Hello,

We fit out workshops and pump houses where the only supply is 480 V. We need a single-phase, dry-type transformer of 7.5 kVA, 60 Hz, that hangs on a wall and gives 240 V or 120 V. Some sites run low, so it must also accept 456 V and 432 V, with every ratio within 0.5%. We expect to take 2,000 a year.

It has to go on our existing frames: four 3/8 in bolts, 236 mm apart across and 162 mm up. Please stay within 440 mm high, 330 wide and 350 off the wall, screw heads included, and under 75 kg.

The air is full of grinding dust, and some units hang outdoors in the rain (NEMA 3R). No opening may pass a 12 mm finger. It runs all day at full load in 40 °C air. Windings may rise 115 K at most, full-load losses should stay under 250 W, and hum under 45 dB. Insulation must pass 2.5 kV for one minute.

Our electricians arrive with plain wire ends and hand tools. They bring conduit from either side (2 in), from below (3/4 and 1-1/4 in) or from behind (1/2 and 1 in). The wiring should be open within a minute, and any wire meant for splicing needs the code's 150 mm of free length.

This is a middle-priced product: cost matters, but not above a long life without maintenance. Our plant winds coils and cuts, punches, folds, welds and paints sheet metal. We also machine and assemble, and buy mouldings, castings, pressings and insulation from the usual suppliers.

Regards,
Purchasing

**Design reasoning**

**Heat with no holes to let it out**

The dust decides the layout. A ventilated case would cool the coil cheaply, but the dust would settle in the windings. So the case is closed and everything leaves through its walls. I expect about 210 W of loss. The case round the hot part has 0.31 m² of surface, which makes about 680 W/m².

I compare two fillings. A closed air gap of 10 mm passes some 14 W/m²K by conduction and radiation, so it costs about 50 K. With some 58 K from case to air, that leaves 7 K of the allowed 115 K for the coil itself, which isn't enough. Epoxy with 75% sand conducts 0.9 W/m K, so 10.5 mm of it costs about 8 K. I pot the core and coil. The price is that a failed unit can't be repaired.

The wiring needs its own cool room. Beside the core, a room 149 mm long would make the case about 430 wide; in front, it would stand about 460 off the wall. Both break the limits. Below the core it fits, stays out of the rising heat and takes conduit from beneath. The case is therefore 394 × 280 × 248, standing 57 off the wall. That gap keeps the back working: it is about a fifth of the cooling surface.

**Iron and aluminium**

I take 144 primary turns, so 3.33 V a turn. The centre leg is 76 wide and holds 115 packets of three 0.35 sheets, or 92 cm² of steel. Flux density is 3.33 / (4.44 × 60 × 0.0092) = 1.36 T, which suits grain-oriented steel and helps with hum. Two secondaries of 36 turns give 120 V each, in series or parallel. Taps at 137 and 130 turns give ratios of 1.903 and 1.806, at most 0.31% off.

The primary is aluminium wire of 4.5 × 2.8, and each secondary has two wires of 5.6 × 2 side by side. On the lowest tap 17.4 A flows in about 12 mm². Copper in the same sections would add about 12 kg and pass 75 kg. Copper cut to equal resistance would add about 5 kg and fit, but it costs more and solves nothing here.

Hot aluminium has about 0.04 Ω mm²/m. The primary's 84 m in use loses 0.04 × 84 / 12 × 17.4² = 85 W. The secondaries' 35 m of 21.7 mm² lose about 63 W at 31.25 A. The core, 36 kg at an assumed 1.7 W/kg, adds about 60 W.

The 52 mm window fills as follows: 0.5 play, 3 tube, 10 secondary, 0.5 paper, 10 secondary, 4 aramid barrier, 20 primary, 0.5 wrap, 3 wedge, 0.5 liner. The primary goes outside because its taps are then in the last layer. A soldered tap inside the coil would be a joint nobody can reach. Instead the wire itself is led out past the coil's end and back, taped, and the later turns pass over it. That raises the front of the coil by 3.6, outside the windows.

**Holding a core without bolts**

A 10 mm bolt hole in a 38 mm outer leg would raise 1.36 T to 1.85 T locally. I leave the legs whole. A fixture presses the laced sheets to 126.5, and a glass band along each outer leg keeps them there until the resin takes over. Two shims fill the tube in front of and behind the stack, and four wedges hold the coil in the windows. A stainless strap, welded across one yoke only, earths the core without closing a turn round the flux.

On the wall I let the unit's whole weight, 660 N, pull the potting downward. Its bond to the can covers some 0.24 m², so the shear is about 0.003 MPa. Two welded angles, one on the back and one on the front, key the block if that bond lets go.

**A can made from flat sheet**

At 2,000 a year, press tools for the whole case won't pay. Laminations are different: about 1.4 million sheets a year justify their own dies. The case is galvanised sheet of 1.5, folded on a brake, spot welded and powder coated. The zinc guards the laps that paint can't reach. Wrapper, back and bottom go on the turret punch, since it can shear a knockout and leave the slug standing in its hole, with no slit for rain. The turret strikes no form inside another, so every knockout is plain. The other case sheets are laser-cut.

The 2 in side knockouts need room for a locknut of up to 80 across. The back's welded flanges are 18 high and would be in its way at the rear pair, so there the back runs flat for 72 mm.

Two Z rails of 3 mm S350GD carry keyholes at 162 × 236. The weight acts about 181 from the wall, so at the upper bolts the case pulls outward with at most 660 × 181 / 162 = 740 N, or 370 N a rail. The bolt sits 28 from the rail's web and 22 from the foot's outer edge, which pries on the wall, so a bolt may see 370 × 50 / 22 = 840 N. If 60 mm of the foot works, a foot of 2.5 sheet would bend at about 165 MPa. That is too much for the case's DX51D, which has no guaranteed yield point. In 3 mm S350GD it is 165 × (2.5 / 3)² = 115 MPa. But the keyhole takes 35 of those 60 mm on the bolt's line, so the rest may see 115 × 60 / 25 = 280 MPa, four fifths of its yield. That margin is thin, so an overload test must show whether the foot needs thicker sheet.

**Wiring by hand, in front of the box**

A terminal board would want lugs and leave bare live metal in a damp room. Flexible leads with twist-on connectors suit plain wire ends. Primary leads are 6 mm² and secondary leads 10 mm², in silicone under a glass braid that the resin grips. They are welded to the windings at the cap end, deep in the potting. Below the potting, 8 mm of foam and a steel plate shield the wiring room. The secondary and earth leads are tied to that plate, clear of the knockouts.

The cover lies flat over an opening of 130 × 196. Its joggled tongue reaches 13 up behind the front, so water running down the front lands on the cover's outside. The tongue also backs a 7 mm hole above the opening. Two screws hold the cover.

Screws, nuts, stud, lug, grommets, ties, leads and connectors are all bought.

**Order of assembly**

The can is welded, painted and sealed at its seams. The coil is wound, its leads are welded and lashed, and the core is laced through it, pressed, banded and wedged. After the electrical checks the strap is welded on. The can stands on its cap, the core is lowered in and the strap is bolted to its stud. Sand and resin follow. Then come foam, barrier plate, earth lead, ties, markers, connectors, bottom panel and cover.

**Check against the brief**

- Ratios: met by the turns, 0.31% off at worst. The full 7.5 kVA depends on the winding rise below.
- Size: met, at 394.8 of 440 high, 294.3 of 330 wide and 312 of 350 off the wall, with slugs and screw heads.
- Mass: met, at an estimated 67 kg of 75.
- Wall bolts and conduit sizes: met, by 11 mm slots at 162 × 236 and a knockout for each conduit. Smaller conduit in a side needs reducing washers and a bonding jumper.
- Finger: met. The widest gaps, at the bottom panel's front corners, are about 5 across.
- Dust: the resin keeps it out of the windings, but some can enter the wiring room through such gaps. It needs a cover gasket and corner seals, or proof that the splices bear it.
- Rain: to be tested. The gaps beside the cover's tongue, up to 4 wide, can admit some water, as the cover has no gasket; it must get one if the splices are wetted. Two 4 mm drains let the water out.
- Winding rise: estimated at 88 K, to be tested.
- Losses: estimated at 210 W, to be tested.
- Hum and the 2.5 kV test: to be tested.
- Opening time: met. Two screws of 11 turns, some 22 s at a turn a second, then 13 mm of slide.
- Free lead: met. The shortest is 116 down, 35 across and 46 back, less 14 for its bends: 183 mm, against 150.
- Long life without maintenance: not shown. Heat cycles on the resin, rust at the screws and the wiring room's heat on its 105 °C connectors must be tested.
- Volume: the processes suit 2,000 a year. Cost: not costed.

Some weak points stay open. The case may reach 98 °C at its hottest in 40 °C air and burns at a touch. A label above the nameplate warns of it, but the buyer must say whether people pass within reach; if so, a guard must be added. The rails need an overload test. There is no fuse inside, so the buyer must confirm a breaker at each supply. Unused taps are live and must stay capped. At 120 V and 62.5 A the fitted connectors are too small for two leads and the load's wire, so two larger ones are packed with each unit: insulated, with clamping screws, for two 10 mm² leads of fine strands and a wire of up to 25 mm².

design.py (build123d, millimetres) builds the pieces and their assembly, and ends with product, the parts list, where each made piece names the folder of its shop programs. Its other words: bodies: what moves as one, the first standing still; joins: how the copies of a body hold; joints: a tree, each at 0 in the pose drawn; after: joints that move first; lifts_off: kept on by its weight, or free to be pulled out; order: each copy with the way it comes from, and how far; show: about six seconds of the product at work; stands: false if it is held, hung or bolted down; mounted: what a wall, door or bench holds; comes_out: pulls right out; in_place: wound, tied or threaded where it sits; yearly: how many are made in a year; spec: the ratings, loads, sizes and flows of such a product; tools: tool points with their payload; harnesses: wires and cables with their ends, holds and runs, cut to length. Part 1 of 2:

FILE: design.py
"""Potted 7.5 kVA single-phase transformer, 480 V to 120/240 V, lying on its wall rails.

The wiring end is at x = 0 and the cap at +x; on a wall, +x is up and +z is the front.
"""

import math
from collections import namedtuple
from functools import cache

from build123d import *


# Case
LENGTH, WIDTH, DEPTH = 394, 280, 248
STAND_OFF = 57  # air space between wall and back
SHEET = 1.5
CASE_STEEL = "galvanised steel DX51D"  # its zinc guards the welded laps, which no paint reaches
BEND_R = 3  # inside radius of the case's folds
FOLD = BEND_R + SHEET
CAP_PLAY = 0.15  # each side; its four flanges are free at the corners, and spring over the can's rim
PAN_PLAY, PAN_DEPTH_PLAY = 0.45, 0.6  # each side of the screwed pans, for the folds' scatter and the paint
MID_Z = STAND_OFF + DEPTH / 2
FRONT_Z = STAND_OFF + DEPTH
INNER_W, INNER_D = WIDTH - 2 * SHEET, DEPTH - 2 * SHEET
WRAPPER_L = LENGTH - FOLD
OPENING_L, OPENING_W = 130, 196
RELIEF_D, RELIEF_X, RELIEF_Y = 5, OPENING_L - 2, OPENING_W / 2 - 1  # in the opening's corners
FRONT_HOLE_X, FRONT_HOLE_D = 135, 7
NAMEPLATE_X, NAMEPLATE_L, NAMEPLATE_W, NAMEPLATE_R, NAMEPLATE_T = 263, 111, 92, 4, 0.25
WARNING_X, WARNING_L = 345, 40  # above the nameplate, and as wide
CAP_W, CAP_D = WIDTH + 2 * CAP_PLAY, DEPTH + 2 * CAP_PLAY
CAP_FLANGE, CAP_CORNER_GAP = 22, 1.5
BACK_FLANGE = 18  # spot welded to the wrapper, along the wiring compartment too
SEAT_L, SEAT_PLAY = 72, 0.2  # beside each rear knockout the back runs flat to the wall, so that a 2 in locknut seats
SEAT_RELIEF_W, SEAT_RELIEF_L = SHEET, FOLD + SHEET / 2  # between seat and flange
PAN_W, PAN_D = INNER_W - 2 * PAN_PLAY, INNER_D - 2 * PAN_DEPTH_PLAY
PAN_FLANGE, PAN_R = 22, 1.5  # a tight fold keeps clear of the weld nuts
PAN_FLANGE_Z = BACK_FLANGE + 1 - DEPTH / 2  # the side flanges begin above the back's
BARRIER_X = 152  # the barrier plate's face toward the potting
DRAIN_D, DRAIN_Y, DRAIN_Z = 4, 100, STAND_OFF + 12  # NEMA 3R drains are 3.2 to 6.4
KEY_L, KEY_LEG, KEY_X, KEY_Y = 50, 20, 186, 107  # in opposite corners, on back and front

# Wiring cover
COVER_L, COVER_W, TONGUE_W = 123, 270, 191
TONGUE_L, TONGUE_LEAD, TONGUE_PLAY = 20, 4, 0.8
JOGGLE_ANGLE, JOGGLE_R = 30, 1.5  # as steep as the brake's die allows
JOGGLE_DROP = 2 * SHEET + TONGUE_PLAY
COVER_SLIDE = 100  # until the joggle nears the bottom panel; it lifts off once the tongue is out

# Knockouts for NEMA conduit sizes. The turret press shears each slug but for its tabs, and leaves it standing in its hole:
# its rim grips all round, no metal is taken out, and the powder seals it. The closed cut and the tabs are drawn as whole metal
KNOCKOUT_H = 0.8  # proud of the wall
SIDE_KNOCKOUT = 62.7  # 2 in, and smaller with reducing washers; plain, as the turret strikes no knockout inside another
BOTTOM_KNOCKOUTS = {44.0: STAND_OFF + 70, 28.2: STAND_OFF + 140}  # 1-1/4 and 3/4, each with its z; apart and not ringed
BACK_KNOCKOUTS = {22.2: 40, 34.9: 90}  # 1/2 and 1, each with its x
KNOCKOUT_X, SIDE_KNOCKOUT_Z = 68, (STAND_OFF + 42, STAND_OFF + 127)
BOTTOM_KNOCKOUT_Y, BACK_KNOCKOUT_Y = 60, 36

# Rails: flush with the wiring end and the sides, with keyholes for 3/8 in wall bolts
RAIL_L, RAIL_R = 390, 22
RAIL_SHEET, RAIL_BEND_R = 3, 4.5  # the stronger steel needs a wider fold
RAIL_STEEL = "galvanised steel S350GD"
RAIL_FOOT = 50
RAIL_WEB_Y = WIDTH / 2 - RAIL_FOOT
RAIL_TOP, RAIL_NOTCH_L, RAIL_NOTCH_H = 24, RAIL_L - LENGTH + CAP_FLANGE + 1, 8  # the notch clears the cap
KEYHOLE_X, KEYHOLE_PITCH, KEYHOLE_Y = 132, 162, 118
KEYHOLE_D, KEYHOLE_SLOT, KEYHOLE_RUN = 24, 11, 35
SLING_X, SLING_SLOT = 330, (45, 16)  # keeps a sling round the case above the centre of gravity

# Screws: 1/4-20 UNC x 1/2, slotted hex washer head. Teeth under the head lock it and cut the paint; they are left off
THREAD_D, THREAD_PITCH, CLEAR_D = 6.35, 1.27, 7.1
SCREW_L, TIP_CHAMFER = 12.7, 0.8
HEAD_AF, HEAD_H, HEAD_CROWN_D, HEAD_WASHER_D, HEAD_WASHER_H = 9.5, 5.5, 9, 13, 1.2
HEAD_SLOT_W, HEAD_SLOT_H = 1.7, 2.5
PAN_SCREW_X, PAN_SCREW_PITCH = 11, 168
CAP_SCREW_X = 11  # from the cap's face
COVER_SCREW_X, COVER_SCREW_Y = 30, 126
UNSCREW = 11 * 360
WELD_NUT_H, WELD_NUT_PILOT_D, WELD_NUT_PILOT_H, WELD_NUT_HOLE = 4.8, 7.9, 1, 8  # behind every screw
NUT_NOTCH_Y, NUT_NOTCH_H = COVER_SCREW_Y - 8, 6  # heat barrier and barrier plate go in past the cover's nuts
THREAD_CAP_D, THREAD_CAP_L, THREAD_CAP_END = 9, 8, 1.5  # keeps resin off the cap screws

# Core: loose E and I sheets, laid three at a time from alternate ends; a sheet more or less sets the stack's height.
# The I's are cut from the windows of two facing E's
CENTRE_LEG, WINDOW_W, WINDOW_L = 76, 52, 130
LEG = CENTRE_LEG / 2
CORE_L, CORE_W = WINDOW_L + 2 * LEG, 2 * (CENTRE_LEG + WINDOW_W)
YOKE_X, LEG_Y = (CORE_L - LEG) / 2, (CORE_W - LEG) / 2
LAMINATION, PACKET, PACKETS = 0.35, 1.1, 115  # the three sheets of a packet are drawn as one
STACK = PACKET * PACKETS
LAMINATION_STEEL = "grain-oriented electrical steel"  # M6

# Spacers: two run across all the sheets, so that the core stands on them, and their mitred ends centre it between front and back.
# A cross spacer on each outer leg centres it between the sides. It is lowered in two slings, one round the end of each outer leg,
# which draw out through the 59 mm of room before and behind the stack and pass no cap screw
SPACER_T, SPACER_W, SPACER_PITCH, SPACER_PLAY = 16, 20, 130, 0.5
SPACER_L = INNER_D - 2 * SPACER_PLAY
CROSS_SPACER_L, CROSS_SPACER_T = 150, (INNER_W - CORE_W) / 2 - SPACER_PLAY
CORE_X = LENGTH - SHEET - SPACER_T - CORE_L / 2

# The potting holds the core, without clamps or bolts. A fixture squares the laced stack, closes its butts and presses it to height;
# a glass band along each outer leg, over two pads, keeps it so. Only then is the strap welded on
BAND_PAD_W, BAND_PAD_T = 25, 3
BAND_W, BAND_T = 19, 1

# Coil: 3.33 V a turn, 1.36 T at 60 Hz, 1.45 A/mm2 and 3.1% impedance. At full load on the lowest tap windings and leads lose 150 W
# and the core about 60 W. By calculation the windings rise 78 to 88 K of their rated 115 K, and the case 58 K at most
RATED_VA, HERTZ, PRIMARY_VOLTS, SECONDARY_VOLTS = 7500, 60, 480, 120
PRIMARY_TURNS, TAP_TURNS, SECONDARY_TURNS = 144, (130, 137), 36
TAP_VOLTS = (432, 456)  # as rated, at H2 and H3
PRIMARY_WIRE, SECONDARY_WIRE = (4.5, 2.8), (5.6, 2)  # enamelled aluminium, wide and thick
SECONDARY_STRANDS = 2  # side by side, in four layers of nine turns
SECONDARY_PAIR = (SECONDARY_STRANDS * SECONDARY_WIRE[0], SECONDARY_WIRE[1])
COIL_L, WINDING_L = WINDOW_L - 3, 118
BORE_PLAY, BORE_R = 0.5, 1.5
STACK_PLAY = 1.75  # in the tube, front and back: room to lace a stack that is 2.7% loose
TUBE_R = 3 * SECONDARY_WIRE[1]  # the tube's outer corners: the radius on which the enamel is proved against heat shock
# Each winding's build holds its enamel, its layers' papers and 10% of bulge; wound dead flat, coil and liner would take 86% of the window
BUILD = {"tube": 3, "inner secondary": 10, "paper": 0.5, "outer secondary": 10, "barrier": 4, "primary": 20, "wrap": 0.5}
LINER_T, LINER_R, LINER_LEG, LINER_L = 0.5, 1, WINDOW_W - 1, STACK + 12
SHIM_L, SHIM_W, SHIM_T = WINDOW_L + 20, CENTRE_LEG - 4, 1.5  # slides into the tube with 0.25 of play once the stack is pressed
WEDGE_T = WINDOW_W - BORE_PLAY - sum(BUILD.values()) - LINER_T  # picked to suit each coil
WEDGE_W, WEDGE_L, WEDGE_NOSE, WEDGE_PITCH = 25, 120, 60, 60

# Taps: no joint lies in the coil. At two turns of the last layer the wire is led out past the coil's end and back in beside itself.
# Each loop is taped as it is made, and the later turns pass over it. Its tip is trimmed and TIG-fused, outside the coil
LAYER_TURNS = 24
TURN_PITCH = WINDING_L / (LAYER_TURNS + 1)
TAP_Y, TAP_LEGS, TAP_WRAP_T = 14, 2, 0.4
TAP_PAIR = (TAP_LEGS * PRIMARY_WIRE[0], PRIMARY_WIRE[1])  # the two legs are drawn as one bar
TAP_HUMP = PRIMARY_WIRE[1] + 2 * TAP_WRAP_T  # on the front head, outside the windows; drawn along the whole coil

# All wires leave the coil at the cap end, the deepest part of the potting. Each is bent flat onto a ramp, and on edge to one side
TAIL_Y, TAIL_KNEE, TAIL_RUN = 7, 9, 24
EDGE_BEND = 2  # inside radius, in widths of one wire

# Splices: a lead's strands are welded ultrasonically onto the bared flat of its wire. Epoxy paste is worked into the strands,
# from the enamel to the lead's braid, and a glass sleeve is slid over it wet
SPLICE_L, SPLICE_FAN = 12, 4  # the weld's lap, and the loose strands between it and the lead's insulation
H_SPLICE_T, X_SPLICE_T = 1.4, 1  # the strands as the weld packs them, as wide as the wire
SEAL_ON_ENAMEL, SEAL_ON_BRAID = 4, 6
TAIL_STRAIGHT = SEAL_ON_ENAMEL + SPLICE_L
SLEEVE_L, SLEEVE_WALL = TAIL_STRAIGHT + SPLICE_FAN + SEAL_ON_BRAID, 0.5
NARROW_SLEEVE, WIDE_SLEEVE = (9, 8), (14, 8)  # bores, as they flatten over one wire and over two

# Leads: silicone under a glass braid, which the resin soaks and grips. Each turns back from its splice, runs the coil's length
# on a corner, under two lashings of glass tape, and steps inward before it leaves the potting
LOW_EXIT, HIGH_EXIT = (57, 90), (45, 103)  # across and outward from the coil's axis; clear of strap, stud, keys and wedges
LEAD_BEND, LEAD_STEP_ANGLE = 3, 60  # radius in diameters, and degrees
LASHING_W, LASHING_T, LASHING_PITCH = 13, 0.5, 104  # they pass through the windows outside the wedges
LEAD_SQUEEZE = 0.2  # of the jacket, by the coil and by the lashing
H_LEAD_MM2, X_LEAD_MM2 = 6, 10  # the earth lead is like the secondary's
H_LEAD_D, X_LEAD_D = 5.5, 6.5
H_STRANDS_D, X_STRANDS_D = 3.2, 4.2
GROMMET_HOLE, GROMMET_BORE, GROMMET_D, GROMMET_FLANGE = 10, 7, 14, 2  # one stock size guards all eight leads; the potting takes their pull
SMALL_CONNECTOR, LARGE_CONNECTOR = (15, 10, 28), (22, 14, 38)  # skirt, tip, length
CONNECTOR_WALL, CONNECTOR_GRIP, CONNECTOR_TIP_R = 1.5, 10, 2
RIBS, RIB_SIZE, RIB_INSET, RIB_SHORT = 10, 1, 0.2, 3

# The secondary leads and the earth lead come forward along the barrier plate, clear of the knockouts. Each is tied to a bridge
# between two slots. The ties are of ETFE, 3.6 wide and good to 150 C, as the plate is too warm for nylon
RISE_X, LANDING = 118, 30  # the corner at which a secondary lead turns forward, and how far before its tie it meets the plate
TIE_X, TIE_TO_LOOP = BARRIER_X - SHEET - X_LEAD_D / 2, 30
TIE_SLOT, TIE_SLOT_PITCH = (6, 3), 9

# Each lead's free end hangs behind the cover in a drip loop, and ends in a connector whose mouth faces down on the wall.
# With the ties left on, all pull out 75 or more past the opening
LOOP_X, LOOP_W, CONNECTOR_X = 32, 40, 78
INNER_END_Y, OUTER_END_Y = 10, LOW_EXIT[0] + LOOP_W
NEUTRAL_Z, LOOP_STEP = STAND_OFF + 188, 15  # the loops of X2 and X3; those of X1 and X4 lie a step behind, and the earth lead's two
MARKER_X, MARKER_L, MARKER_WALL = 55, 14, 0.4  # shrunk on just before the loop, where it is read with the end in hand

# Potting and heat barrier
FOAM_T = 8  # cut from sheet and not foamed in the can
FOAM_X = BARRIER_X + 4  # room for the grommets and for the scatter of the potting's level
POTTING_X = FOAM_X + FOAM_T
SEAL_W, SEAL_T, NUT_SEAL_D = 6, 5.5, 19  # rounded beads that seal by adhering, drawn square
LAP_SEAL_W, LAP_SEAL_T, LAP_SEAL_L = 8, 3.5, LENGTH - SHEET - SEAL_T - POTTING_X

# Earthing on a 1/4-20 UNC stud
STUD_X, STUD_L, STUD_FLANGE_D, STUD_FLANGE_H, STUD_RUN_OUT = 108, 25.4, 7.9, 0.8, 2
STRAP_W, STRAP_T, STRAP_R, STRAP_END, STRAP_CORNER = 16, SHEET, 2, 13, 3
STRAP_Y = 76  # inside band and sling; one seam across the yoke's edge earths every sheet, and closes no turn round the flux
HOOK_W, HOOK_SLOT = 34, 10  # the strap runs beside the stud, and hooks round it as the core goes home
STRAP_OFFSET = (STRAP_W + HOOK_SLOT) / 2
HOOK_OFFSET = STRAP_OFFSET - (HOOK_W - STRAP_W) / 2
STUD_Y = STRAP_Y + STRAP_OFFSET
STUD_NOTCH_Y, STUD_NOTCH_W, STUD_NOTCH_H = STUD_Y - HOOK_OFFSET, HOOK_W + 4, STUD_L + 2
NUT_AF, NUT_H, NUT_CROWN_D, NUT_CHAMFER = 11.1, 5.6, 11, 1
WASHER_D, WASHER_BORE, WASHER_T = 15.9, 6.7, 3.2  # one bridges the hook's slot, and one keeps the lock washer off the lug's copper
LOCK_WASHER_D, LOCK_WASHER_T, LOCK_GAP, LOCK_GAP_ANGLE = 12.4, 1.6, 0.4, 30
LUG_W, LUG_T, LUG_HOLE, LUG_L, LUG_TUBE, LUG_BORE, LUG_BARREL = 11, 2, 6.4, 20.5, 6.8, 4.8, 9
LUG_ANGLE = math.degrees(math.atan2(-STUD_Y, TIE_X - STUD_X))  # its lead runs straight to the middle of the barrier plate, behind X2 and X4

UP = (Align.CENTER, Align.CENTER, Align.MIN)
DOWN = (Align.CENTER, Align.CENTER, Align.MAX)
SIDES = (-1, 1)


def under(layer):
    """Build of the coil inside that layer."""
    names = list(BUILD)
    return sum(BUILD[name] for name in names[: names.index(layer)])


def turn_height(layer, wire, outermost):
    """From the coil's axis to the middle of a winding's first or last layer, at the coil's head."""
    inside = STACK / 2 + STACK_PLAY + under(layer)
    return inside + (BUILD[layer] - wire[1] / 2 if outermost else wire[1] / 2)


def ramp(end):
    """The plane in which a wire's end turns to its side, and how far along it the splice lies."""
    slope = Vector(TAIL_RUN, 0, end.exit[1] - end.height)
    return Plane((WINDING_L / 2 + TAIL_KNEE, end.side * end.y, end.height), x_dir=slope, z_dir=slope.cross(Vector(0, 1, 0))), slope.length


def edge_radius(end):
    return (EDGE_BEND + end.wires / 2) * end.wire[0]


def wire_tip(end):
    """From the coil's middle; the wire lies along +x of this place, and its lead along -x."""
    plane, length = ramp(end)
    return Rot(end.head, 0, 0) * plane.location * Pos(length, end.side * (edge_radius(end) + TAIL_STRAIGHT)) * Rot(0, 0, -90 * end.side)


def on_head(end, x, across, height):
    """A point on that end's head and side of the coil, from the coil's middle."""
    return Vector(x, end.side * across, height).rotate(Axis.X, end.head)


def tie_at(loop):
    """The middle of a lead where it is tied to the barrier plate."""
    return Vector(TIE_X, loop.y, loop.z - TIE_TO_LOOP)


# Places. H1 to H4 leave the coil's front head and X1 to X4 its back head, each at y and height, seen with that head upward.
WireEnd = namedtuple("WireEnd", "head side y height exit wire wires lead")
FRONT_HEAD, BACK_HEAD = 0, 180
LAST_LAYER = turn_height("primary", PRIMARY_WIRE, True)
H_ENDS = [
    WireEnd(FRONT_HEAD, -1, 0, turn_height("primary", PRIMARY_WIRE, False), LOW_EXIT, PRIMARY_WIRE, 1, H_LEAD_D),
    WireEnd(FRONT_HEAD, -1, TAP_Y, LAST_LAYER + TAP_WRAP_T, HIGH_EXIT, PRIMARY_WIRE, TAP_LEGS, H_LEAD_D),
    WireEnd(FRONT_HEAD, 1, TAP_Y, LAST_LAYER + TAP_WRAP_T, LOW_EXIT, PRIMARY_WIRE, TAP_LEGS, H_LEAD_D),
    WireEnd(FRONT_HEAD, 1, 0, LAST_LAYER + TAP_HUMP, HIGH_EXIT, PRIMARY_WIRE, 1, H_LEAD_D),
]
X_ENDS = [
    WireEnd(BACK_HEAD, side, TAIL_Y, turn_height(layer, SECONDARY_WIRE, finish), way_out, SECONDARY_WIRE, SECONDARY_STRANDS, X_LEAD_D)
    for layer, way_out in (("inner secondary", LOW_EXIT), ("outer secondary", HIGH_EXIT))
    for side, finish in ((1, False), (-1, True))
]
PRIMARY_ENDS, TAP_ENDS = H_ENDS[::3], H_ENDS[1:3]
TAP_X = [WINDING_L / 2 - (PRIMARY_TURNS - turns) * TURN_PITCH for turns in TAP_TURNS]  # where the next turn crosses each loop
LEADS = [(at.Y, MID_Z + at.Z, end.lead) for end in H_ENDS + X_ENDS for at in [on_head(end, 0, *end.exit)]]
CORNER = Vector(CENTRE_LEG / 2 + BORE_PLAY, STACK / 2 + STACK_PLAY) - Vector(1, 1) * (TUBE_R - BUILD["tube"])  # centre of the coil's corner arcs
STUD_Z = STAND_OFF + SHEET
STRAP_RUN, STRAP_RISE = CORE_X - (CORE_L + STRAP_T) / 2 - STUD_X, MID_Z + STACK / 2 - STUD_Z
LUG_Z = STUD_Z + STRAP_T + WASHER_T + NUT_H

# Each free end hangs at y and comes back at end_y, in the plane z. X2 and X3 end side by side in the middle connector.
Loop = namedtuple("Loop", "y end_y z")
H_LOOPS = [Loop(y, math.copysign(end_y, y), z) for (y, z, _), end_y in zip(LEADS, 2 * (OUTER_END_Y, INNER_END_Y))]
LINE_END, NEUTRAL_END = (OUTER_END_Y, NEUTRAL_Z - LOOP_STEP), (X_LEAD_D / 2, NEUTRAL_Z)
X_LOOPS = [Loop(y, math.copysign(end_y, y), z) for (y, _, _), (end_y, z) in zip(LEADS[4:], (LINE_END, NEUTRAL_END, NEUTRAL_END, LINE_END))]
EARTH_LOOP = Loop(0, -LOOP_W, NEUTRAL_Z - 2 * LOOP_STEP)

CASE_AT = Pos(0, 0, MID_Z)
CAP_AT = Pos(LENGTH, 0, MID_Z)
CORE_AT = Pos(CORE_X, 0, MID_Z)
STUD_AT = Pos(STUD_X, STUD_Y, STUD_Z)
LUG_AT = Pos(STUD_X, STUD_Y, LUG_Z) * Rot(0, 0, LUG_ANGLE)
SEAL_AT = Pos(LENGTH - SHEET - SEAL_T, 0, MID_Z)
POTTING_AT = Pos(POTTING_X, 0, MID_Z)
BARRIER_AT = Pos(BARRIER_X, 0, MID_Z)
KEYS_AT = [CASE_AT * Rot(turn, 0, 0) * Pos(KEY_X, KEY_Y, -INNER_D / 2) * Rot(90, 0, 0) for turn in (0, 180)]
LAP_SEALS_AT = [Pos(POTTING_X + LAP_SEAL_L / 2, 0, STAND_OFF + BACK_FLANGE) * Rot(0, 0, turn) * Pos(0, -INNER_W / 2, 0) for turn in (0, 180)]
LAYERS_AT = [CORE_AT * Pos(0, 0, k * PACKET - STACK / 2) * Rot(0, 0, 180 * (k % 2)) for k in range(PACKETS)]
LINERS_AT = [CORE_AT * Rot(0, 0, turn) * Pos(0, CENTRE_LEG / 2 + WINDOW_W, 0) for turn in (0, 180)]
WEDGES_AT = [at * Pos(side * WEDGE_PITCH / 2, -LINER_T - WEDGE_T / 2, 0) for at in LINERS_AT for side in SIDES]
SHIMS_AT = [CORE_AT * Rot(turn, 0, 0) * Pos(0, 0, (STACK + SHIM_T) / 2) * Rot(0, -90, 90) for turn in (0, 180)]
TAP_WRAPS_AT = [CORE_AT * Pos(x, end.side * end.y, end.height) for x, end in zip(TAP_X, TAP_ENDS)]
LASHINGS_AT = [CORE_AT * Pos(side * LASHING_PITCH / 2, 0, 0) for side in SIDES]
SPACERS_AT = [CORE_AT * Pos(CORE_L / 2, side * SPACER_PITCH / 2, 0) for side in SIDES]
CROSS_SPACERS_AT = [CORE_AT * Rot(0, 0, 90 * side) * Pos(CORE_W / 2, 0, 0) * Rot(90, 0, 0) for side in SIDES]
BANDS_AT = [CORE_AT * Pos(0, side * LEG_Y, 0) * Rot(0, 0, 90) for side in SIDES]
BAND_PADS_AT = [at * Rot(turn, 0, 0) * Pos(0, 0, STACK / 2) * Rot(0, -90, 0) * Rot(90, 0, 0) for turn in (0, 180) for at in BANDS_AT]
H_SPLICES_AT, TAP_SPLICES_AT, X_SPLICES_AT = ([CORE_AT * wire_tip(end) for end in ends] for ends in (PRIMARY_ENDS, TAP_ENDS, X_ENDS))
GROMMETS_AT = [Pos(BARRIER_X, y, z) * Rot(0, 90, 0) for y, z, _ in LEADS]
MARKERS_AT = [Pos(MARKER_X, loop.y, loop.z) * Rot(0, 90, 0) for loop in H_LOOPS + X_LOOPS]
SMALL_CONNECTORS_AT, LARGE_CONNECTORS_AT = (
    [Pos(CONNECTOR_X, loop.end_y, loop.z) * Rot(0, 90, 0) for loop in loops]
    for loops in (H_LOOPS, (X_LOOPS[0], X_LOOPS[1]._replace(end_y=0), X_LOOPS[3], EARTH_LOOP))
)
CAP_SCREWS_AT = [Pos(LENGTH - CAP_SCREW_X, side * (CAP_W / 2 + SHEET), MID_Z) * Rot(-90 * side, 0, 0) for side in SIDES]
PAN_SCREWS_AT = [
    Pos(x, side * WIDTH / 2, MID_Z + row * PAN_SCREW_PITCH / 2) * Rot(-90 * side, 0, 0)
    for x in (BARRIER_X - PAN_SCREW_X, PAN_SCREW_X)
    for side in SIDES
    for row in SIDES
]
COVER_SCREWS_AT = [Pos(COVER_SCREW_X, side * COVER_SCREW_Y, FRONT_Z + SHEET) for side in SIDES]
WELD_NUTS_AT = [
    at * Pos(0, 0, -2 * SHEET - play) * Rot(180, 0, 90)
    for screws, play in ((CAP_SCREWS_AT, CAP_PLAY), (COVER_SCREWS_AT, 0), (PAN_SCREWS_AT, PAN_PLAY))
    for at in screws
]
CAP_NUTS_AT = WELD_NUTS_AT[:2]


# Features that several pieces share


def folded(plane, points, thickness=SHEET, radius=BEND_R):
    """Section of folded sheet whose middle runs through the points."""
    with BuildSketch(plane) as section:
        with BuildLine():
            FilletPolyline(*points, radius=radius + thickness / 2)
        trace(line_width=thickness)
    return section.sketch


def knockouts(planes, diameter):
    """Slugs pushed outward at these outer faces."""
    with BuildSketch(*planes) as slugs:
        Circle(diameter / 2)
    extrude(slugs.sketch, KNOCKOUT_H)
    holes([plane.offset(KNOCKOUT_H - SHEET) for plane in planes], diameter, KNOCKOUT_H)


def holes(planes, diameter, depth=SHEET):
    """Holes that go into the faces at these planes."""
    with BuildSketch(*planes) as hole:
        Circle(diameter / 2)
    extrude(hole.sketch, -depth, mode=Mode.SUBTRACT)


def ring(outside, bore, height):
    with BuildPart() as part:
        with BuildSketch():
            Circle(outside / 2)
            Circle(bore / 2, mode=Mode.SUBTRACT)
        extrude(amount=height)
    return part.part


def mitred_bar(length, width, thickness):
    """Along z, with its long face on x = 0."""
    end = length / 2
    with BuildPart() as part:
        with BuildSketch(Plane.XZ):
            Polygon((0, -end), (thickness, thickness - end), (thickness, end - thickness), (0, end), align=None)
        extrude(amount=width / 2, both=True)
    return part.part


def nosed_strip(length, width, thickness):
    """Along z, with a chisel nose at its lower end."""
    nose = thickness * math.tan(math.radians(WEDGE_NOSE))
    with BuildPart() as part:
        with BuildSketch(Plane.YZ):
            Polygon((0, nose), (thickness, 0), (thickness, length), (0, length), align=Align.CENTER)
        extrude(amount=width / 2, both=True)
    return part.part


def coil_corner(build):
    return TUBE_R + build - BUILD["tube"] if build else BORE_R


def coil_outline(build):
    with BuildSketch() as outline:
        RectangleRounded(CENTRE_LEG + 2 * (BORE_PLAY + build), STACK + 2 * (STACK_PLAY + build), coil_corner(build))
    return outline.sketch


def coil_layer(layer, length):
    """One layer of the coil, round the x axis."""
    with BuildPart() as part:
        with BuildSketch(Plane.YZ):
            add(coil_outline(under(layer) + BUILD[layer]))
            add(coil_outline(under(layer)), mode=Mode.SUBTRACT)
        extrude(amount=length / 2, both=True)
    return part.part


def taut(rounds, grown=0):
    """Outline of wire or tape pulled taut over these rounds and their mirror images. Each is a centre and a radius, from back to front."""
    rounds = [(centre, radius + grown) for centre, radius in rounds]
    rounds += [(Vector(-centre.X, centre.Y), radius) for centre, radius in reversed(rounds)]
    spans = []
    for (start, start_r), (end, end_r) in zip(rounds, rounds[1:] + rounds[:1]):
        reach = end - start
        out = reach.normalized().rotate(Axis.Z, -math.degrees(math.acos((start_r - end_r) / reach.length)))
        spans.append((start + out * start_r, end + out * end_r))
    with BuildSketch() as outline:
        with BuildLine():
            for (start, end), (onward, _) in zip(spans, spans[1:] + spans[:1]):
                Line(start, end)
                TangentArc(end, onward, tangent=end - start)
        make_face()
    return outline.sketch


def taped(rounds, thickness, width):
    """A band of tape round the x axis."""
    with BuildPart() as part:
        with BuildSketch(Plane.YZ):
            add(taut(rounds, thickness))
            add(taut(rounds), mode=Mode.SUBTRACT)
        extrude(amount=width / 2, both=True)
    return part.part


def behind(rounds):
    """The same rounds on the back head."""
    return [(Vector(centre.X, -centre.Y), radius) for centre, radius in reversed(rounds)]


def primary_rounds(grown=0):
    """The primary's back and front corners, and the crest of the turns that pass over the tap loops."""
    corner = CORNER, coil_corner(under("wrap")) + grown
    crest = Vector(TAP_Y + TAP_PAIR[0] / 2 + TAP_WRAP_T, LAST_LAYER + TAP_HUMP - PRIMARY_WIRE[1] / 2), PRIMARY_WIRE[1] + grown
    return [*behind([corner]), corner, crest]


def lashed_lead(end):
    """Centre and squeezed radius of a lead where it lies on the coil's corner."""
    radius, height = end.lead / 2 - LEAD_SQUEEZE, end.exit[1]
    reach = coil_corner(sum(BUILD.values())) + radius
    return Vector(CORNER.X + math.sqrt(reach**2 - (height - CORNER.Y) ** 2), height), radius


def lashing_rounds():
    _, corner, crest = primary_rounds(BUILD["wrap"])
    back, front = ([corner, *[lashed_lead(end) for end in ends if end.side > 0], corner] for ends in (X_ENDS, H_ENDS))
    return [*behind(back), *front, crest]


def bent(diameter, *corners):
    """A lead's way round these corners."""
    with BuildLine() as path:
        FilletPolyline(*corners, radius=LEAD_BEND * diameter)
    return path.wire()


def buried_corners(end):
    """Of a lead's way from its splice to the potting's face, from the coil's middle."""
    start, radius, step = (wire_tip(end) * Pos(-SPLICE_FAN, 0, 0)).position, LEAD_BEND * end.lead, math.radians(LEAD_STEP_ANGLE)
    lashed, (out, height) = lashed_lead(end)[0].X, end.exit
    leaves = -COIL_L / 2 - radius * math.tan(step / 2)
    corners = (start.X, lashed), (leaves, lashed), (leaves - (lashed - out) / math.tan(step), out), (POTTING_X - CORE_X, out)
    return [start, *[on_head(end, x, across, height) for x, across in corners]]


def tail(end):
    """A wire's end, from the winding to its splice."""
    (plane, length), radius, width, thickness = ramp(end), edge_radius(end), end.wires * end.wire[0], end.wire[1]
    turn = length - radius
    knee, foot = plane.origin, plane.from_local_coords((turn, 0))
    with BuildPart() as part:
        side_view = folded(Plane.XZ.offset(-knee.Y), [(WINDING_L / 2, knee.Z), (knee.X, knee.Z), (foot.X, foot.Z)], thickness, TUBE_R)
        extrude(side_view, width / 2, both=True)
        with BuildSketch(plane):
            with BuildLine():
                bend = JernArc((turn, 0), (1, 0), radius, 90 * end.side)
                PolarLine(bend @ 1, TAIL_STRAIGHT, 90 * end.side)
            trace(line_width=width)
        extrude(amount=thickness / 2, both=True)
    return Rot(end.head, 0, 0) * part.part


def secondary(layer, ends):
    with BuildPart() as part:
        add(coil_layer(layer, WINDING_L))
        add([tail(end) for end in ends])
    return part.part


def can_section():
    """The room inside wrapper and back, across the potted zone."""
    with BuildSketch(Plane.YZ) as section:
        with Locations((0, BACK_FLANGE - DEPTH / 2)):
            Rectangle(INNER_W, DEPTH - SHEET - BACK_FLANGE, align=(Align.CENTER, Align.MIN))
            Rectangle(INNER_W - 2 * SHEET, BACK_FLANGE - SHEET, align=(Align.CENTER, Align.MAX))
        rows = section.vertices().group_by(Axis.Y)
        fillet(rows[0] + rows[-1], BEND_R)
    return section.sketch


def passing_notches(width=PAN_W):
    """Let heat barrier and barrier plate go in past the earth stud, its strap and the cover's nuts."""
    with BuildSketch(Plane.YZ) as notches:
        with Locations((STUD_NOTCH_Y, -PAN_D / 2)):
            RectangleRounded(STUD_NOTCH_W, 2 * STUD_NOTCH_H, BEND_R)
        with GridLocations(width, 0, 2, 1), Locations((0, PAN_D / 2)):
            Rectangle(width - 2 * NUT_NOTCH_Y, 2 * NUT_NOTCH_H)
    return notches.sketch


def pan(way, four_flanges):
    """A plate across the case, its outer face on x = 0, with flanges that point that way along x."""
    half_w, half_d = PAN_W / 2, PAN_D / 2
    face, tip, wall = way * SHEET / 2, way * PAN_FLANGE, half_w - SHEET / 2
    low, high = PAN_FLANGE_Z, half_d - FOLD
    with BuildPart() as part:
        if four_flanges:
            top = half_d - SHEET / 2
            extrude(folded(Plane.XZ, [(tip, -top), (face, -top), (face, top), (tip, top)], radius=PAN_R), half_w - FOLD, both=True)
        else:
            with Locations((face, 0, 0)):
                Box(SHEET, 2 * (half_w - FOLD), 2 * half_d)
        channel = [(tip, -wall), (face, -wall), (face, wall), (tip, wall)]
        extrude(folded(Plane.XY.offset(low), channel, radius=PAN_R), high - low, dir=(0, 0, 1))
        with BuildSketch(Plane.XZ), Locations((way * PAN_SCREW_X, 0)), GridLocations(0, PAN_SCREW_PITCH, 1, 2):
            Circle(WELD_NUT_HOLE / 2)
        extrude(amount=half_w, both=True, mode=Mode.SUBTRACT)
    return part.part


# Case


def make_wrapper():
    wall, front = (WIDTH - SHEET) / 2, (DEPTH - SHEET) / 2
    with BuildPart() as part:
        extrude(folded(Plane.YZ, [(-wall, -DEPTH / 2), (-wall, front), (wall, front), (wall, -DEPTH / 2)]), WRAPPER_L, dir=(1, 0, 0))
        with BuildSketch(Plane.XY.offset(DEPTH / 2)):
            Rectangle(OPENING_L, OPENING_W, align=(Align.MIN, Align.CENTER))
            with Locations(*[(RELIEF_X, side * RELIEF_Y) for side in SIDES]):
                Circle(RELIEF_D / 2)
            with Locations((FRONT_HOLE_X, 0)):
                Circle(FRONT_HOLE_D / 2)
        extrude(amount=-SHEET, mode=Mode.SUBTRACT)
        for side in SIDES:
            y, out = side * WIDTH / 2, (0, side, 0)
            knockouts([Plane((KNOCKOUT_X, y, z - MID_Z), z_dir=out) for z in SIDE_KNOCKOUT_Z], SIDE_KNOCKOUT)
            holes([Plane((x, y, row * PAN_SCREW_PITCH / 2), z_dir=out) for x in (PAN_SCREW_X, BARRIER_X - PAN_SCREW_X) for row in SIDES], CLEAR_D)
            holes([Plane((COVER_SCREW_X, side * COVER_SCREW_Y, DEPTH / 2))], WELD_NUT_HOLE)
            holes([Plane((LENGTH - CAP_SCREW_X, y, 0), z_dir=out)], WELD_NUT_HOLE)
    return part.part


def seat_reliefs():
    with BuildSketch() as reliefs:
        with Locations((KNOCKOUT_X, 0)), GridLocations(SEAT_L + SEAT_RELIEF_W, INNER_W + 2 * BACK_FLANGE, 2, 2):
            SlotOverall(2 * (BACK_FLANGE + SEAT_RELIEF_L), SEAT_RELIEF_W, rotation=90)
    return reliefs.sketch


def make_back_panel():
    wall = (INNER_W - SHEET) / 2
    with BuildPart() as part:
        extrude(folded(Plane.YZ, [(-wall, BACK_FLANGE), (-wall, SHEET / 2), (wall, SHEET / 2), (wall, BACK_FLANGE)]), WRAPPER_L, dir=(1, 0, 0))
        with Locations((KNOCKOUT_X, 0, 0)):
            Box(SEAT_L, WIDTH, BACK_FLANGE, align=UP, mode=Mode.SUBTRACT)
            Box(SEAT_L, INNER_W - 2 * SEAT_PLAY, SHEET, align=UP)
        extrude(seat_reliefs(), BACK_FLANGE, mode=Mode.SUBTRACT)
        for diameter, x in BACK_KNOCKOUTS.items():
            knockouts([Plane((x, side * BACK_KNOCKOUT_Y, 0), z_dir=(0, 0, -1)) for side in SIDES], diameter)
    return part.part


@cache
def make_top_cap():
    with BuildPart() as part:
        for plane, across, along, gap in ((Plane.XZ, CAP_D, CAP_W, CAP_CORNER_GAP), (Plane.XY, CAP_W, CAP_D, 0)):
            wall = (across + SHEET) / 2
            section = folded(plane, [(-CAP_FLANGE, -wall), (-SHEET / 2, -wall), (-SHEET / 2, wall), (-CAP_FLANGE, wall)])
            extrude(section, along / 2 - BEND_R, both=True)
            with BuildSketch(plane):  # past the corner reliefs the flanges run on to the open corners
                with Locations(*[(-(CAP_FLANGE + FOLD) / 2, side * wall) for side in SIDES]):
                    Rectangle(CAP_FLANGE - FOLD, SHEET)
            extrude(amount=along / 2 - gap, both=True)
        holes([Plane((-CAP_SCREW_X, side * (CAP_W / 2 + SHEET), 0), z_dir=(0, side, 0)) for side in SIDES], CLEAR_D)
    return part.part


def keyholes():
    with BuildSketch() as sketch:
        with Locations(*[(KEYHOLE_X + k * KEYHOLE_PITCH, RAIL_WEB_Y - KEYHOLE_Y) for k in range(2)]):
            Circle(KEYHOLE_D / 2)
            with Locations((KEYHOLE_RUN / 2, 0)):
                SlotCenterToCenter(KEYHOLE_RUN, KEYHOLE_SLOT)
    return sketch.sketch


def make_near_rail():
    foot, top = RAIL_SHEET / 2, STAND_OFF - RAIL_SHEET / 2
    with BuildPart() as part:
        extrude(folded(Plane.YZ, [(-RAIL_FOOT, foot), (0, foot), (0, top), (RAIL_TOP, top)], RAIL_SHEET, RAIL_BEND_R), RAIL_L, dir=(1, 0, 0))
        fillet(part.edges().filter_by(Axis.Z).group_by(Axis.Y)[0], RAIL_R)
        with Locations((RAIL_L, 0, STAND_OFF)):
            Box(2 * RAIL_NOTCH_L, 2 * RAIL_FOOT, 2 * RAIL_NOTCH_H, mode=Mode.SUBTRACT)
        extrude(keyholes(), RAIL_SHEET, mode=Mode.SUBTRACT)
        with BuildSketch(Plane.XZ), Locations((SLING_X, STAND_OFF / 2)):
            SlotOverall(*SLING_SLOT)
        extrude(amount=RAIL_SHEET, both=True, mode=Mode.SUBTRACT)
    return part.part


def make_far_rail():
    with BuildPart() as part:
        mirror(make_near_rail(), Plane.XZ)
    return part.part


@cache
def make_potting_key():
    with BuildPart() as part:
        extrude(folded(Plane.XY, [(KEY_LEG, SHEET / 2), (SHEET / 2, SHEET / 2), (SHEET / 2, KEY_LEG)]), KEY_L / 2, both=True)
    return part.part


def make_bottom_panel():
    out = (-1, 0, 0)
    with BuildPart() as part:
        add(pan(1, four_flanges=True))
        for diameter, z in BOTTOM_KNOCKOUTS.items():
            knockouts([Plane((0, side * BOTTOM_KNOCKOUT_Y, z - MID_Z), z_dir=out) for side in SIDES], diameter)
        holes([Plane((0, side * DRAIN_Y, DRAIN_Z - MID_Z), z_dir=out) for side in SIDES], DRAIN_D)
    return part.part


def lead_cutouts():
    """The grommets' holes, and a slot on each side of each tie's bridge."""
    with BuildSketch(Plane.YZ) as cutouts:
        with Locations(*[(y, z - MID_Z) for y, z, _ in LEADS]):
            Circle(GROMMET_HOLE / 2)
        with Locations(*[(loop.y, tie_at(loop).Z - MID_Z) for loop in (*X_LOOPS, EARTH_LOOP)]), GridLocations(TIE_SLOT_PITCH, 0, 2, 1):
            SlotOverall(*TIE_SLOT, rotation=90)
    return cutouts.sketch


def make_barrier_plate():
    with BuildPart() as part:
        add(pan(-1, four_flanges=False))
        extrude(lead_cutouts(), -SHEET, mode=Mode.SUBTRACT)
        extrude(passing_notches(), -PAN_FLANGE, mode=Mode.SUBTRACT)
    return part.part


def cover_face():
    with BuildSketch() as face:
        Rectangle(COVER_L, COVER_W, align=(Align.MIN, Align.CENTER))
        with Locations(*[(COVER_SCREW_X, side * COVER_SCREW_Y) for side in SIDES]):
            Circle(CLEAR_D / 2, mode=Mode.SUBTRACT)
    return face.sketch


def make_wiring_cover():
    slope = math.radians(JOGGLE_ANGLE)
    top, low = SHEET / 2, SHEET / 2 - JOGGLE_DROP
    crest = COVER_L + (JOGGLE_R + SHEET / 2) * math.tan(slope / 2)
    joggle = [(COVER_L / 2, top), (crest, top), (crest + JOGGLE_DROP / math.tan(slope), low), (COVER_L + TONGUE_L, low)]
    with BuildPart() as part:
        extrude(cover_face(), SHEET)
        extrude(folded(Plane.XZ, joggle, radius=JOGGLE_R), TONGUE_W / 2, both=True)
        chamfer(part.edges().filter_by(Axis.Z).group_by(Axis.X)[-1], TONGUE_LEAD)
    return part.part


def make_nameplate():
    with BuildPart() as part:
        with BuildSketch():
            RectangleRounded(NAMEPLATE_L, NAMEPLATE_W, NAMEPLATE_R)
        extrude(amount=NAMEPLATE_T)
    return part.part


def make_warning_label():
    """Printed with the sign for a hot surface."""
    with BuildPart() as part:
        with BuildSketch():
            RectangleRounded(WARNING_L, NAMEPLATE_W, NAMEPLATE_R)
        extrude(amount=NAMEPLATE_T)
    return part.part


# Core and coil


def make_core_e_packet():
    with BuildPart() as part:
        with BuildSketch():
            with Locations((LEG / 2, 0)):
                Rectangle(WINDOW_L + LEG, CORE_W)
            with GridLocations(0, CENTRE_LEG + WINDOW_W, 1, 2):
                Rectangle(WINDOW_L, WINDOW_W, mode=Mode.SUBTRACT)
        extrude(amount=PACKET)
    return part.part


def make_core_i_packet():
    with BuildPart() as part:
        with BuildSketch():
            Rectangle(LEG, CORE_W)
        extrude(amount=PACKET)
    return part.part


@cache
def make_band_pad():
    return mitred_bar(CORE_L, BAND_PAD_W, BAND_PAD_T)


@cache
def make_core_band():
    with BuildPart() as part:
        with BuildSketch(mode=Mode.PRIVATE) as leg:
            Rectangle(CORE_L, STACK + 2 * BAND_PAD_T)
            chamfer(leg.vertices(), BAND_PAD_T)
        with BuildSketch(Plane.YZ):
            offset(leg.sketch, BAND_T)
            add(leg.sketch, mode=Mode.SUBTRACT)
        extrude(amount=BAND_W / 2, both=True)
    return part.part


def make_coil_tube():
    return coil_layer("tube", COIL_L)


def make_inner_secondary_winding():
    return secondary("inner secondary", X_ENDS[:2])


def make_layer_paper():
    return coil_layer("paper", COIL_L)


def make_outer_secondary_winding():
    return secondary("outer secondary", X_ENDS[2:])


def make_barrier_paper():
    return coil_layer("barrier", COIL_L)


def tap_wrap(start):
    """Round both legs of a tap loop, from its turn to the end of the coil's papers."""
    with BuildPart() as part:
        with BuildSketch(Plane.YZ):
            RectangleRounded(*[size + 2 * TAP_WRAP_T for size in TAP_PAIR], TAP_WRAP_T)
            Rectangle(*TAP_PAIR, mode=Mode.SUBTRACT)
        extrude(amount=COIL_L / 2 - start)
    return part.part


def make_long_tap_wrap():
    return tap_wrap(TAP_X[0])


def make_short_tap_wrap():
    return tap_wrap(TAP_X[1])


def make_primary_winding():
    with BuildPart() as part:
        with BuildSketch(Plane.YZ):
            add(taut(primary_rounds()))
            add(coil_outline(under("primary")), mode=Mode.SUBTRACT)
        extrude(amount=WINDING_L / 2, both=True)
        # Inside each wrap its loop's two legs remain; the edge bends at their roots lie in the winding's room
        add([CORE_AT.inverse() * at * tap_wrap(start) for at, start in zip(TAP_WRAPS_AT, TAP_X)], mode=Mode.SUBTRACT)
        add([tail(end) for end in H_ENDS])
    return part.part


def make_outer_wrap():
    return taped(primary_rounds(), BUILD["wrap"], COIL_L)


@cache
def make_lead_lashing():
    return taped(lashing_rounds(), LASHING_T, LASHING_W)


@cache
def make_tube_shim():
    return nosed_strip(SHIM_L, SHIM_W, SHIM_T)


@cache
def make_window_liner():
    yoke, web = (WINDOW_L - LINER_T) / 2, -LINER_T / 2
    with BuildPart() as part:
        extrude(folded(Plane.XY, [(-yoke, -LINER_LEG), (-yoke, web), (yoke, web), (yoke, -LINER_LEG)], LINER_T, LINER_R), LINER_L / 2, both=True)
    return part.part


@cache
def make_wedge():
    return nosed_strip(WEDGE_L, WEDGE_W, WEDGE_T)


@cache
def make_core_spacer():
    return mitred_bar(SPACER_L, SPACER_W, SPACER_T)


@cache
def make_cross_spacer():
    return mitred_bar(CROSS_SPACER_L, SPACER_W, CROSS_SPACER_T)


def strap_hook():
    with BuildSketch() as hook:
        with Locations((0, -HOOK_OFFSET)):
            RectangleRounded(2 * STRAP_END, HOOK_W, STRAP_CORNER)
        with Locations((STRAP_END, 0)):
            SlotCenterToCenter(2 * STRAP_END, HOOK_SLOT, mode=Mode.SUBTRACT)
        fillet(hook.vertices().sort_by_distance((STRAP_END, HOOK_SLOT / 2))[0], STRAP_CORNER)
    return hook.sketch


@cache
def make_core_strap():
    path = [(0, STRAP_T / 2), (STRAP_RUN, STRAP_T / 2), (STRAP_RUN, STRAP_RISE)]
    with BuildPart() as part:
        extrude(folded(Plane.XZ.offset(STRAP_OFFSET), path, STRAP_T, STRAP_R), STRAP_W / 2, both=True)
        extrude(strap_hook(), STRAP_T)
    return part.part


# Poured pieces, which take the shape of what they are poured round


def seal_bead():
    with BuildPart() as part:
        extrude(can_section(), SEAL_T)
        with BuildSketch(Plane.YZ):
            RectangleRounded(INNER_W - 2 * SEAL_W, INNER_D - 2 * SEAL_W, SEAL_W)
        extrude(amount=SEAL_T, mode=Mode.SUBTRACT)
    return part.part


def capped_nut():
    """The room that a cap screw's weld nut and thread cap take."""
    with BuildPart() as part:
        add(hexagon(WELD_NUT_H))
        Cylinder(THREAD_CAP_D / 2, WELD_NUT_H + THREAD_CAP_L, align=UP)
    return part.part


def make_seam_seal():
    with BuildPart() as part:
        add(seal_bead())
        add(SEAL_AT.inverse() * CAP_AT * make_top_cap(), mode=Mode.SUBTRACT)
        add([SEAL_AT.inverse() * at * capped_nut() for at in CAP_NUTS_AT], mode=Mode.SUBTRACT)
    return part.part

def make_nut_seal():
    """Carries the seam seal round a cap screw's nut, whose three welds would let resin by."""
    with BuildPart() as part:
        Cylinder(NUT_SEAL_D / 2, SEAL_W, align=UP)
        split(bisect_by=Plane.XZ.offset(CAP_SCREW_X - SHEET - SEAL_T), keep=Keep.BOTTOM)
        add(capped_nut(), mode=Mode.SUBTRACT)
    return part.part


def make_lap_seal():
    """A bead over the edge of the back's flange, which keeps the resin out of the spot-welded lap."""
    with BuildPart() as part:
        with BuildSketch(Plane.YZ):
            Rectangle(LAP_SEAL_T, LAP_SEAL_W, align=(Align.MIN, Align.CENTER))
            Rectangle(SHEET, LAP_SEAL_W, align=(Align.MIN, Align.MAX), mode=Mode.SUBTRACT)
        extrude(amount=LAP_SEAL_L / 2, both=True)
    return part.part


def splice_resin(bore, wire, strands, lead):
    """Fills a sleeve round the wire, the strands and the end of the lead's jacket."""
    with BuildPart() as part:
        with BuildSketch(Plane.YZ.offset(TAIL_STRAIGHT)):
            SlotOverall(*bore)
        extrude(amount=-SLEEVE_L)
        with BuildSketch(Plane.YZ):
            Rectangle(*wire)
        extrude(amount=TAIL_STRAIGHT, mode=Mode.SUBTRACT)
        add(strands, mode=Mode.SUBTRACT)
        holes([Plane.YZ.offset(-SPLICE_FAN)], lead, SEAL_ON_BRAID)
    return part.part


@cache
def make_primary_splice_resin():
    return splice_resin(NARROW_SLEEVE, PRIMARY_WIRE, make_primary_splice(), H_LEAD_D)


@cache
def make_tap_splice_resin():
    return splice_resin(WIDE_SLEEVE, TAP_PAIR, make_tap_splice(), H_LEAD_D)


@cache
def make_secondary_splice_resin():
    return splice_resin(WIDE_SLEEVE, SECONDARY_PAIR, make_secondary_splice(), X_LEAD_D)


def sleeved_splice(bore):
    """The room that a sleeve takes, with all that is in it."""
    with BuildPart() as part:
        with BuildSketch(Plane.YZ.offset(TAIL_STRAIGHT)):
            SlotOverall(*[size + 2 * SLEEVE_WALL for size in bore])
        extrude(amount=-SLEEVE_L)
    return part.part


def buried_lead(end):
    path = bent(end.lead, *buried_corners(end))
    with BuildPart() as part:
        with BuildSketch(Plane(path @ 0, x_dir=(0, 0, 1), z_dir=path % 0)):
            Circle(end.lead / 2)
        sweep(path=path)
    return part.part


def core_room():
    """The stacked core with the coil's bore and the corners behind the liners, which the sand doesn't enter."""
    with BuildPart() as part:
        Box(CORE_L, CORE_W, STACK)
        with GridLocations(0, CENTRE_LEG + WINDOW_W, 1, 2):
            Box(WINDOW_L - 2 * LINER_T, WINDOW_W - 2 * LINER_T, STACK, mode=Mode.SUBTRACT)
        Box(WINDOW_L, CENTRE_LEG + 2 * BORE_PLAY, STACK + 2 * STACK_PLAY)
    return part.part


def make_potting():
    coil = [make_coil_tube(), make_inner_secondary_winding(), make_layer_paper(), make_outer_secondary_winding(), make_barrier_paper(), make_primary_winding(), make_outer_wrap()]
    buried = [
        (core_room(), [CORE_AT]),
        *[(layer, [CORE_AT]) for layer in coil],
        (make_long_tap_wrap(), TAP_WRAPS_AT[:1]),
        (make_short_tap_wrap(), TAP_WRAPS_AT[1:]),
        (sleeved_splice(NARROW_SLEEVE), H_SPLICES_AT),
        (sleeved_splice(WIDE_SLEEVE), TAP_SPLICES_AT + X_SPLICES_AT),
        *[(buried_lead(end), [CORE_AT]) for end in H_ENDS + X_ENDS],
        (make_lead_lashing(), LASHINGS_AT),
        (make_tube_shim(), SHIMS_AT),
        (make_window_liner(), LINERS_AT),
        (make_wedge(), WEDGES_AT),
        (make_core_spacer(), SPACERS_AT),
        (make_cross_spacer(), CROSS_SPACERS_AT),
        (make_core_strap(), [STUD_AT]),
        (make_band_pad(), BAND_PADS_AT),
        (make_core_band(), BANDS_AT),
        (capped_nut(), CAP_NUTS_AT),
        (make_potting_key(), KEYS_AT),
        (seal_bead(), [SEAL_AT]),
        (make_nut_seal(), CAP_NUTS_AT),
        (make_lap_seal(), LAP_SEALS_AT),
    ]
    here = POTTING_AT.inverse()
    with BuildPart() as part:
        extrude(can_section(), LENGTH - SHEET - POTTING_X)
        for piece, places in buried:
            add([here * at * piece for at in places], mode=Mode.SUBTRACT)
    return part.part


# Heat barrier


def make_heat_barrier():
    """Covers the potting; its rim crushes to suit the can."""
    with BuildPart() as part:
        extrude(can_section(), FOAM_T)
        extrude(passing_notches(), FOAM_T, mode=Mode.SUBTRACT)
        for y, z, lead in LEADS:
            holes([Plane((FOAM_T, y, z - MID_Z), z_dir=(1, 0, 0))], lead, FOAM_T)
    return part.part


# Bought parts


def make_screw():
    with BuildPart() as part:
        with BuildSketch():
            RegularPolygon(HEAD_AF / 2, 6, major_radius=False)
        extrude(amount=HEAD_H)
        Cone(HEAD_CROWN_D / 2 + HEAD_H, HEAD_CROWN_D / 2, HEAD_H, align=UP, mode=Mode.INTERSECT)
        Cylinder(HEAD_WASHER_D / 2, HEAD_WASHER_H, align=UP)
        with Locations((0, 0, HEAD_H)):
            Box(HEAD_SLOT_W, HEAD_WASHER_D, HEAD_SLOT_H, align=DOWN, mode=Mode.SUBTRACT)
        Cylinder(THREAD_D / 2, SCREW_L, align=DOWN)
        chamfer(part.edges().group_by(Axis.Z)[0], TIP_CHAMFER)
    return part.part


def make_thread_cap():
    with BuildPart() as part:
        Cylinder(THREAD_CAP_D / 2, THREAD_CAP_L, align=UP)
        Cylinder(THREAD_D / 2, THREAD_CAP_L - THREAD_CAP_END, align=UP, mode=Mode.SUBTRACT)
    return part.part


def make_earth_stud():
    with BuildPart() as part:
        Cylinder(STUD_FLANGE_D / 2, STUD_FLANGE_H, align=UP)
        Cylinder(THREAD_D / 2, STUD_L, align=UP)
        chamfer(part.edges().group_by(Axis.Z)[-1], TIP_CHAMFER)
    return part.part


def hexagon(height):
    """7/16 in across flats, with chamfered corners."""
    with BuildPart() as part:
        Cylinder(NUT_CROWN_D / 2 + NUT_CHAMFER, height, align=UP)
        chamfer(part.edges().filter_by(GeomType.CIRCLE), NUT_CHAMFER)
        with BuildSketch():
            RegularPolygon(NUT_AF / 2, 6, major_radius=False)
        extrude(amount=height, mode=Mode.INTERSECT)
    return part.part


def make_nut():
    with BuildPart() as part:
        add(hexagon(NUT_H))
        holes([Plane.XY.offset(NUT_H)], THREAD_D, NUT_H)
    return part.part


def make_weld_nut():
    with BuildPart() as part:
        add(hexagon(WELD_NUT_H))
        Cylinder(WELD_NUT_PILOT_D / 2, WELD_NUT_PILOT_H, align=DOWN)
        holes([Plane.XY.offset(WELD_NUT_H)], THREAD_D, WELD_NUT_H + WELD_NUT_PILOT_H)
    return part.part


def make_washer():
    return ring(WASHER_D, WASHER_BORE, WASHER_T)


def make_lock_washer():
    with BuildPart() as part:
        add(ring(LOCK_WASHER_D, WASHER_BORE, LOCK_WASHER_T))
        with Locations(Location((LOCK_WASHER_D / 2, 0, LOCK_WASHER_T / 2), (LOCK_GAP_ANGLE, 0, 0))):
            Box(LOCK_WASHER_D, LOCK_GAP, 4 * LOCK_WASHER_T, mode=Mode.SUBTRACT)
    return part.part


def make_earth_lug():
    barrel = Plane.YZ.offset(LUG_L - LUG_BARREL)
    with BuildPart() as part:
        with BuildSketch():
            Circle(LUG_W / 2)
            Rectangle(LUG_L - LUG_BARREL, LUG_TUBE, align=(Align.MIN, Align.CENTER))
            Circle(LUG_HOLE / 2, mode=Mode.SUBTRACT)
        extrude(amount=LUG_T)
        with Locations(barrel * Pos(0, LUG_TUBE / 2, -LUG_T)):
            Cylinder(LUG_TUBE / 2, LUG_BARREL + LUG_T, align=UP)
        with Locations(barrel * Pos(0, LUG_TUBE / 2)):
            Cylinder(LUG_BORE / 2, LUG_BARREL, align=UP, mode=Mode.SUBTRACT)
    return part.part


def splice(wire, packed, strands):
    """A lead's stripped end along x, packed flat under the wire, which ends at x = 0."""
    with BuildPart() as part:
        with BuildSketch(Plane.YZ) as weld, Locations((0, -(wire[1] + packed) / 2)):
            Rectangle(wire[0], packed)
        with BuildSketch(Plane.YZ.offset(-SPLICE_FAN)):
            Circle(strands / 2)
        loft()
        extrude(weld.sketch, SPLICE_L)
    return part.part


def make_primary_splice():
    return splice(PRIMARY_WIRE, H_SPLICE_T, H_STRANDS_D)


def make_tap_splice():
    return splice(TAP_PAIR, H_SPLICE_T / TAP_LEGS, H_STRANDS_D)


def make_secondary_splice():
    return splice(SECONDARY_PAIR, X_SPLICE_T, X_STRANDS_D)


def sleeve(bore):
    with BuildPart() as part:
        add(sleeved_splice(bore))
        with BuildSketch(Plane.YZ.offset(TAIL_STRAIGHT)):
            SlotOverall(*bore)
        extrude(amount=-SLEEVE_L, mode=Mode.SUBTRACT)
    return part.part


def make_primary_sleeve():
    return sleeve(NARROW_SLEEVE)


def make_tap_sleeve():
    return sleeve(WIDE_SLEEVE)
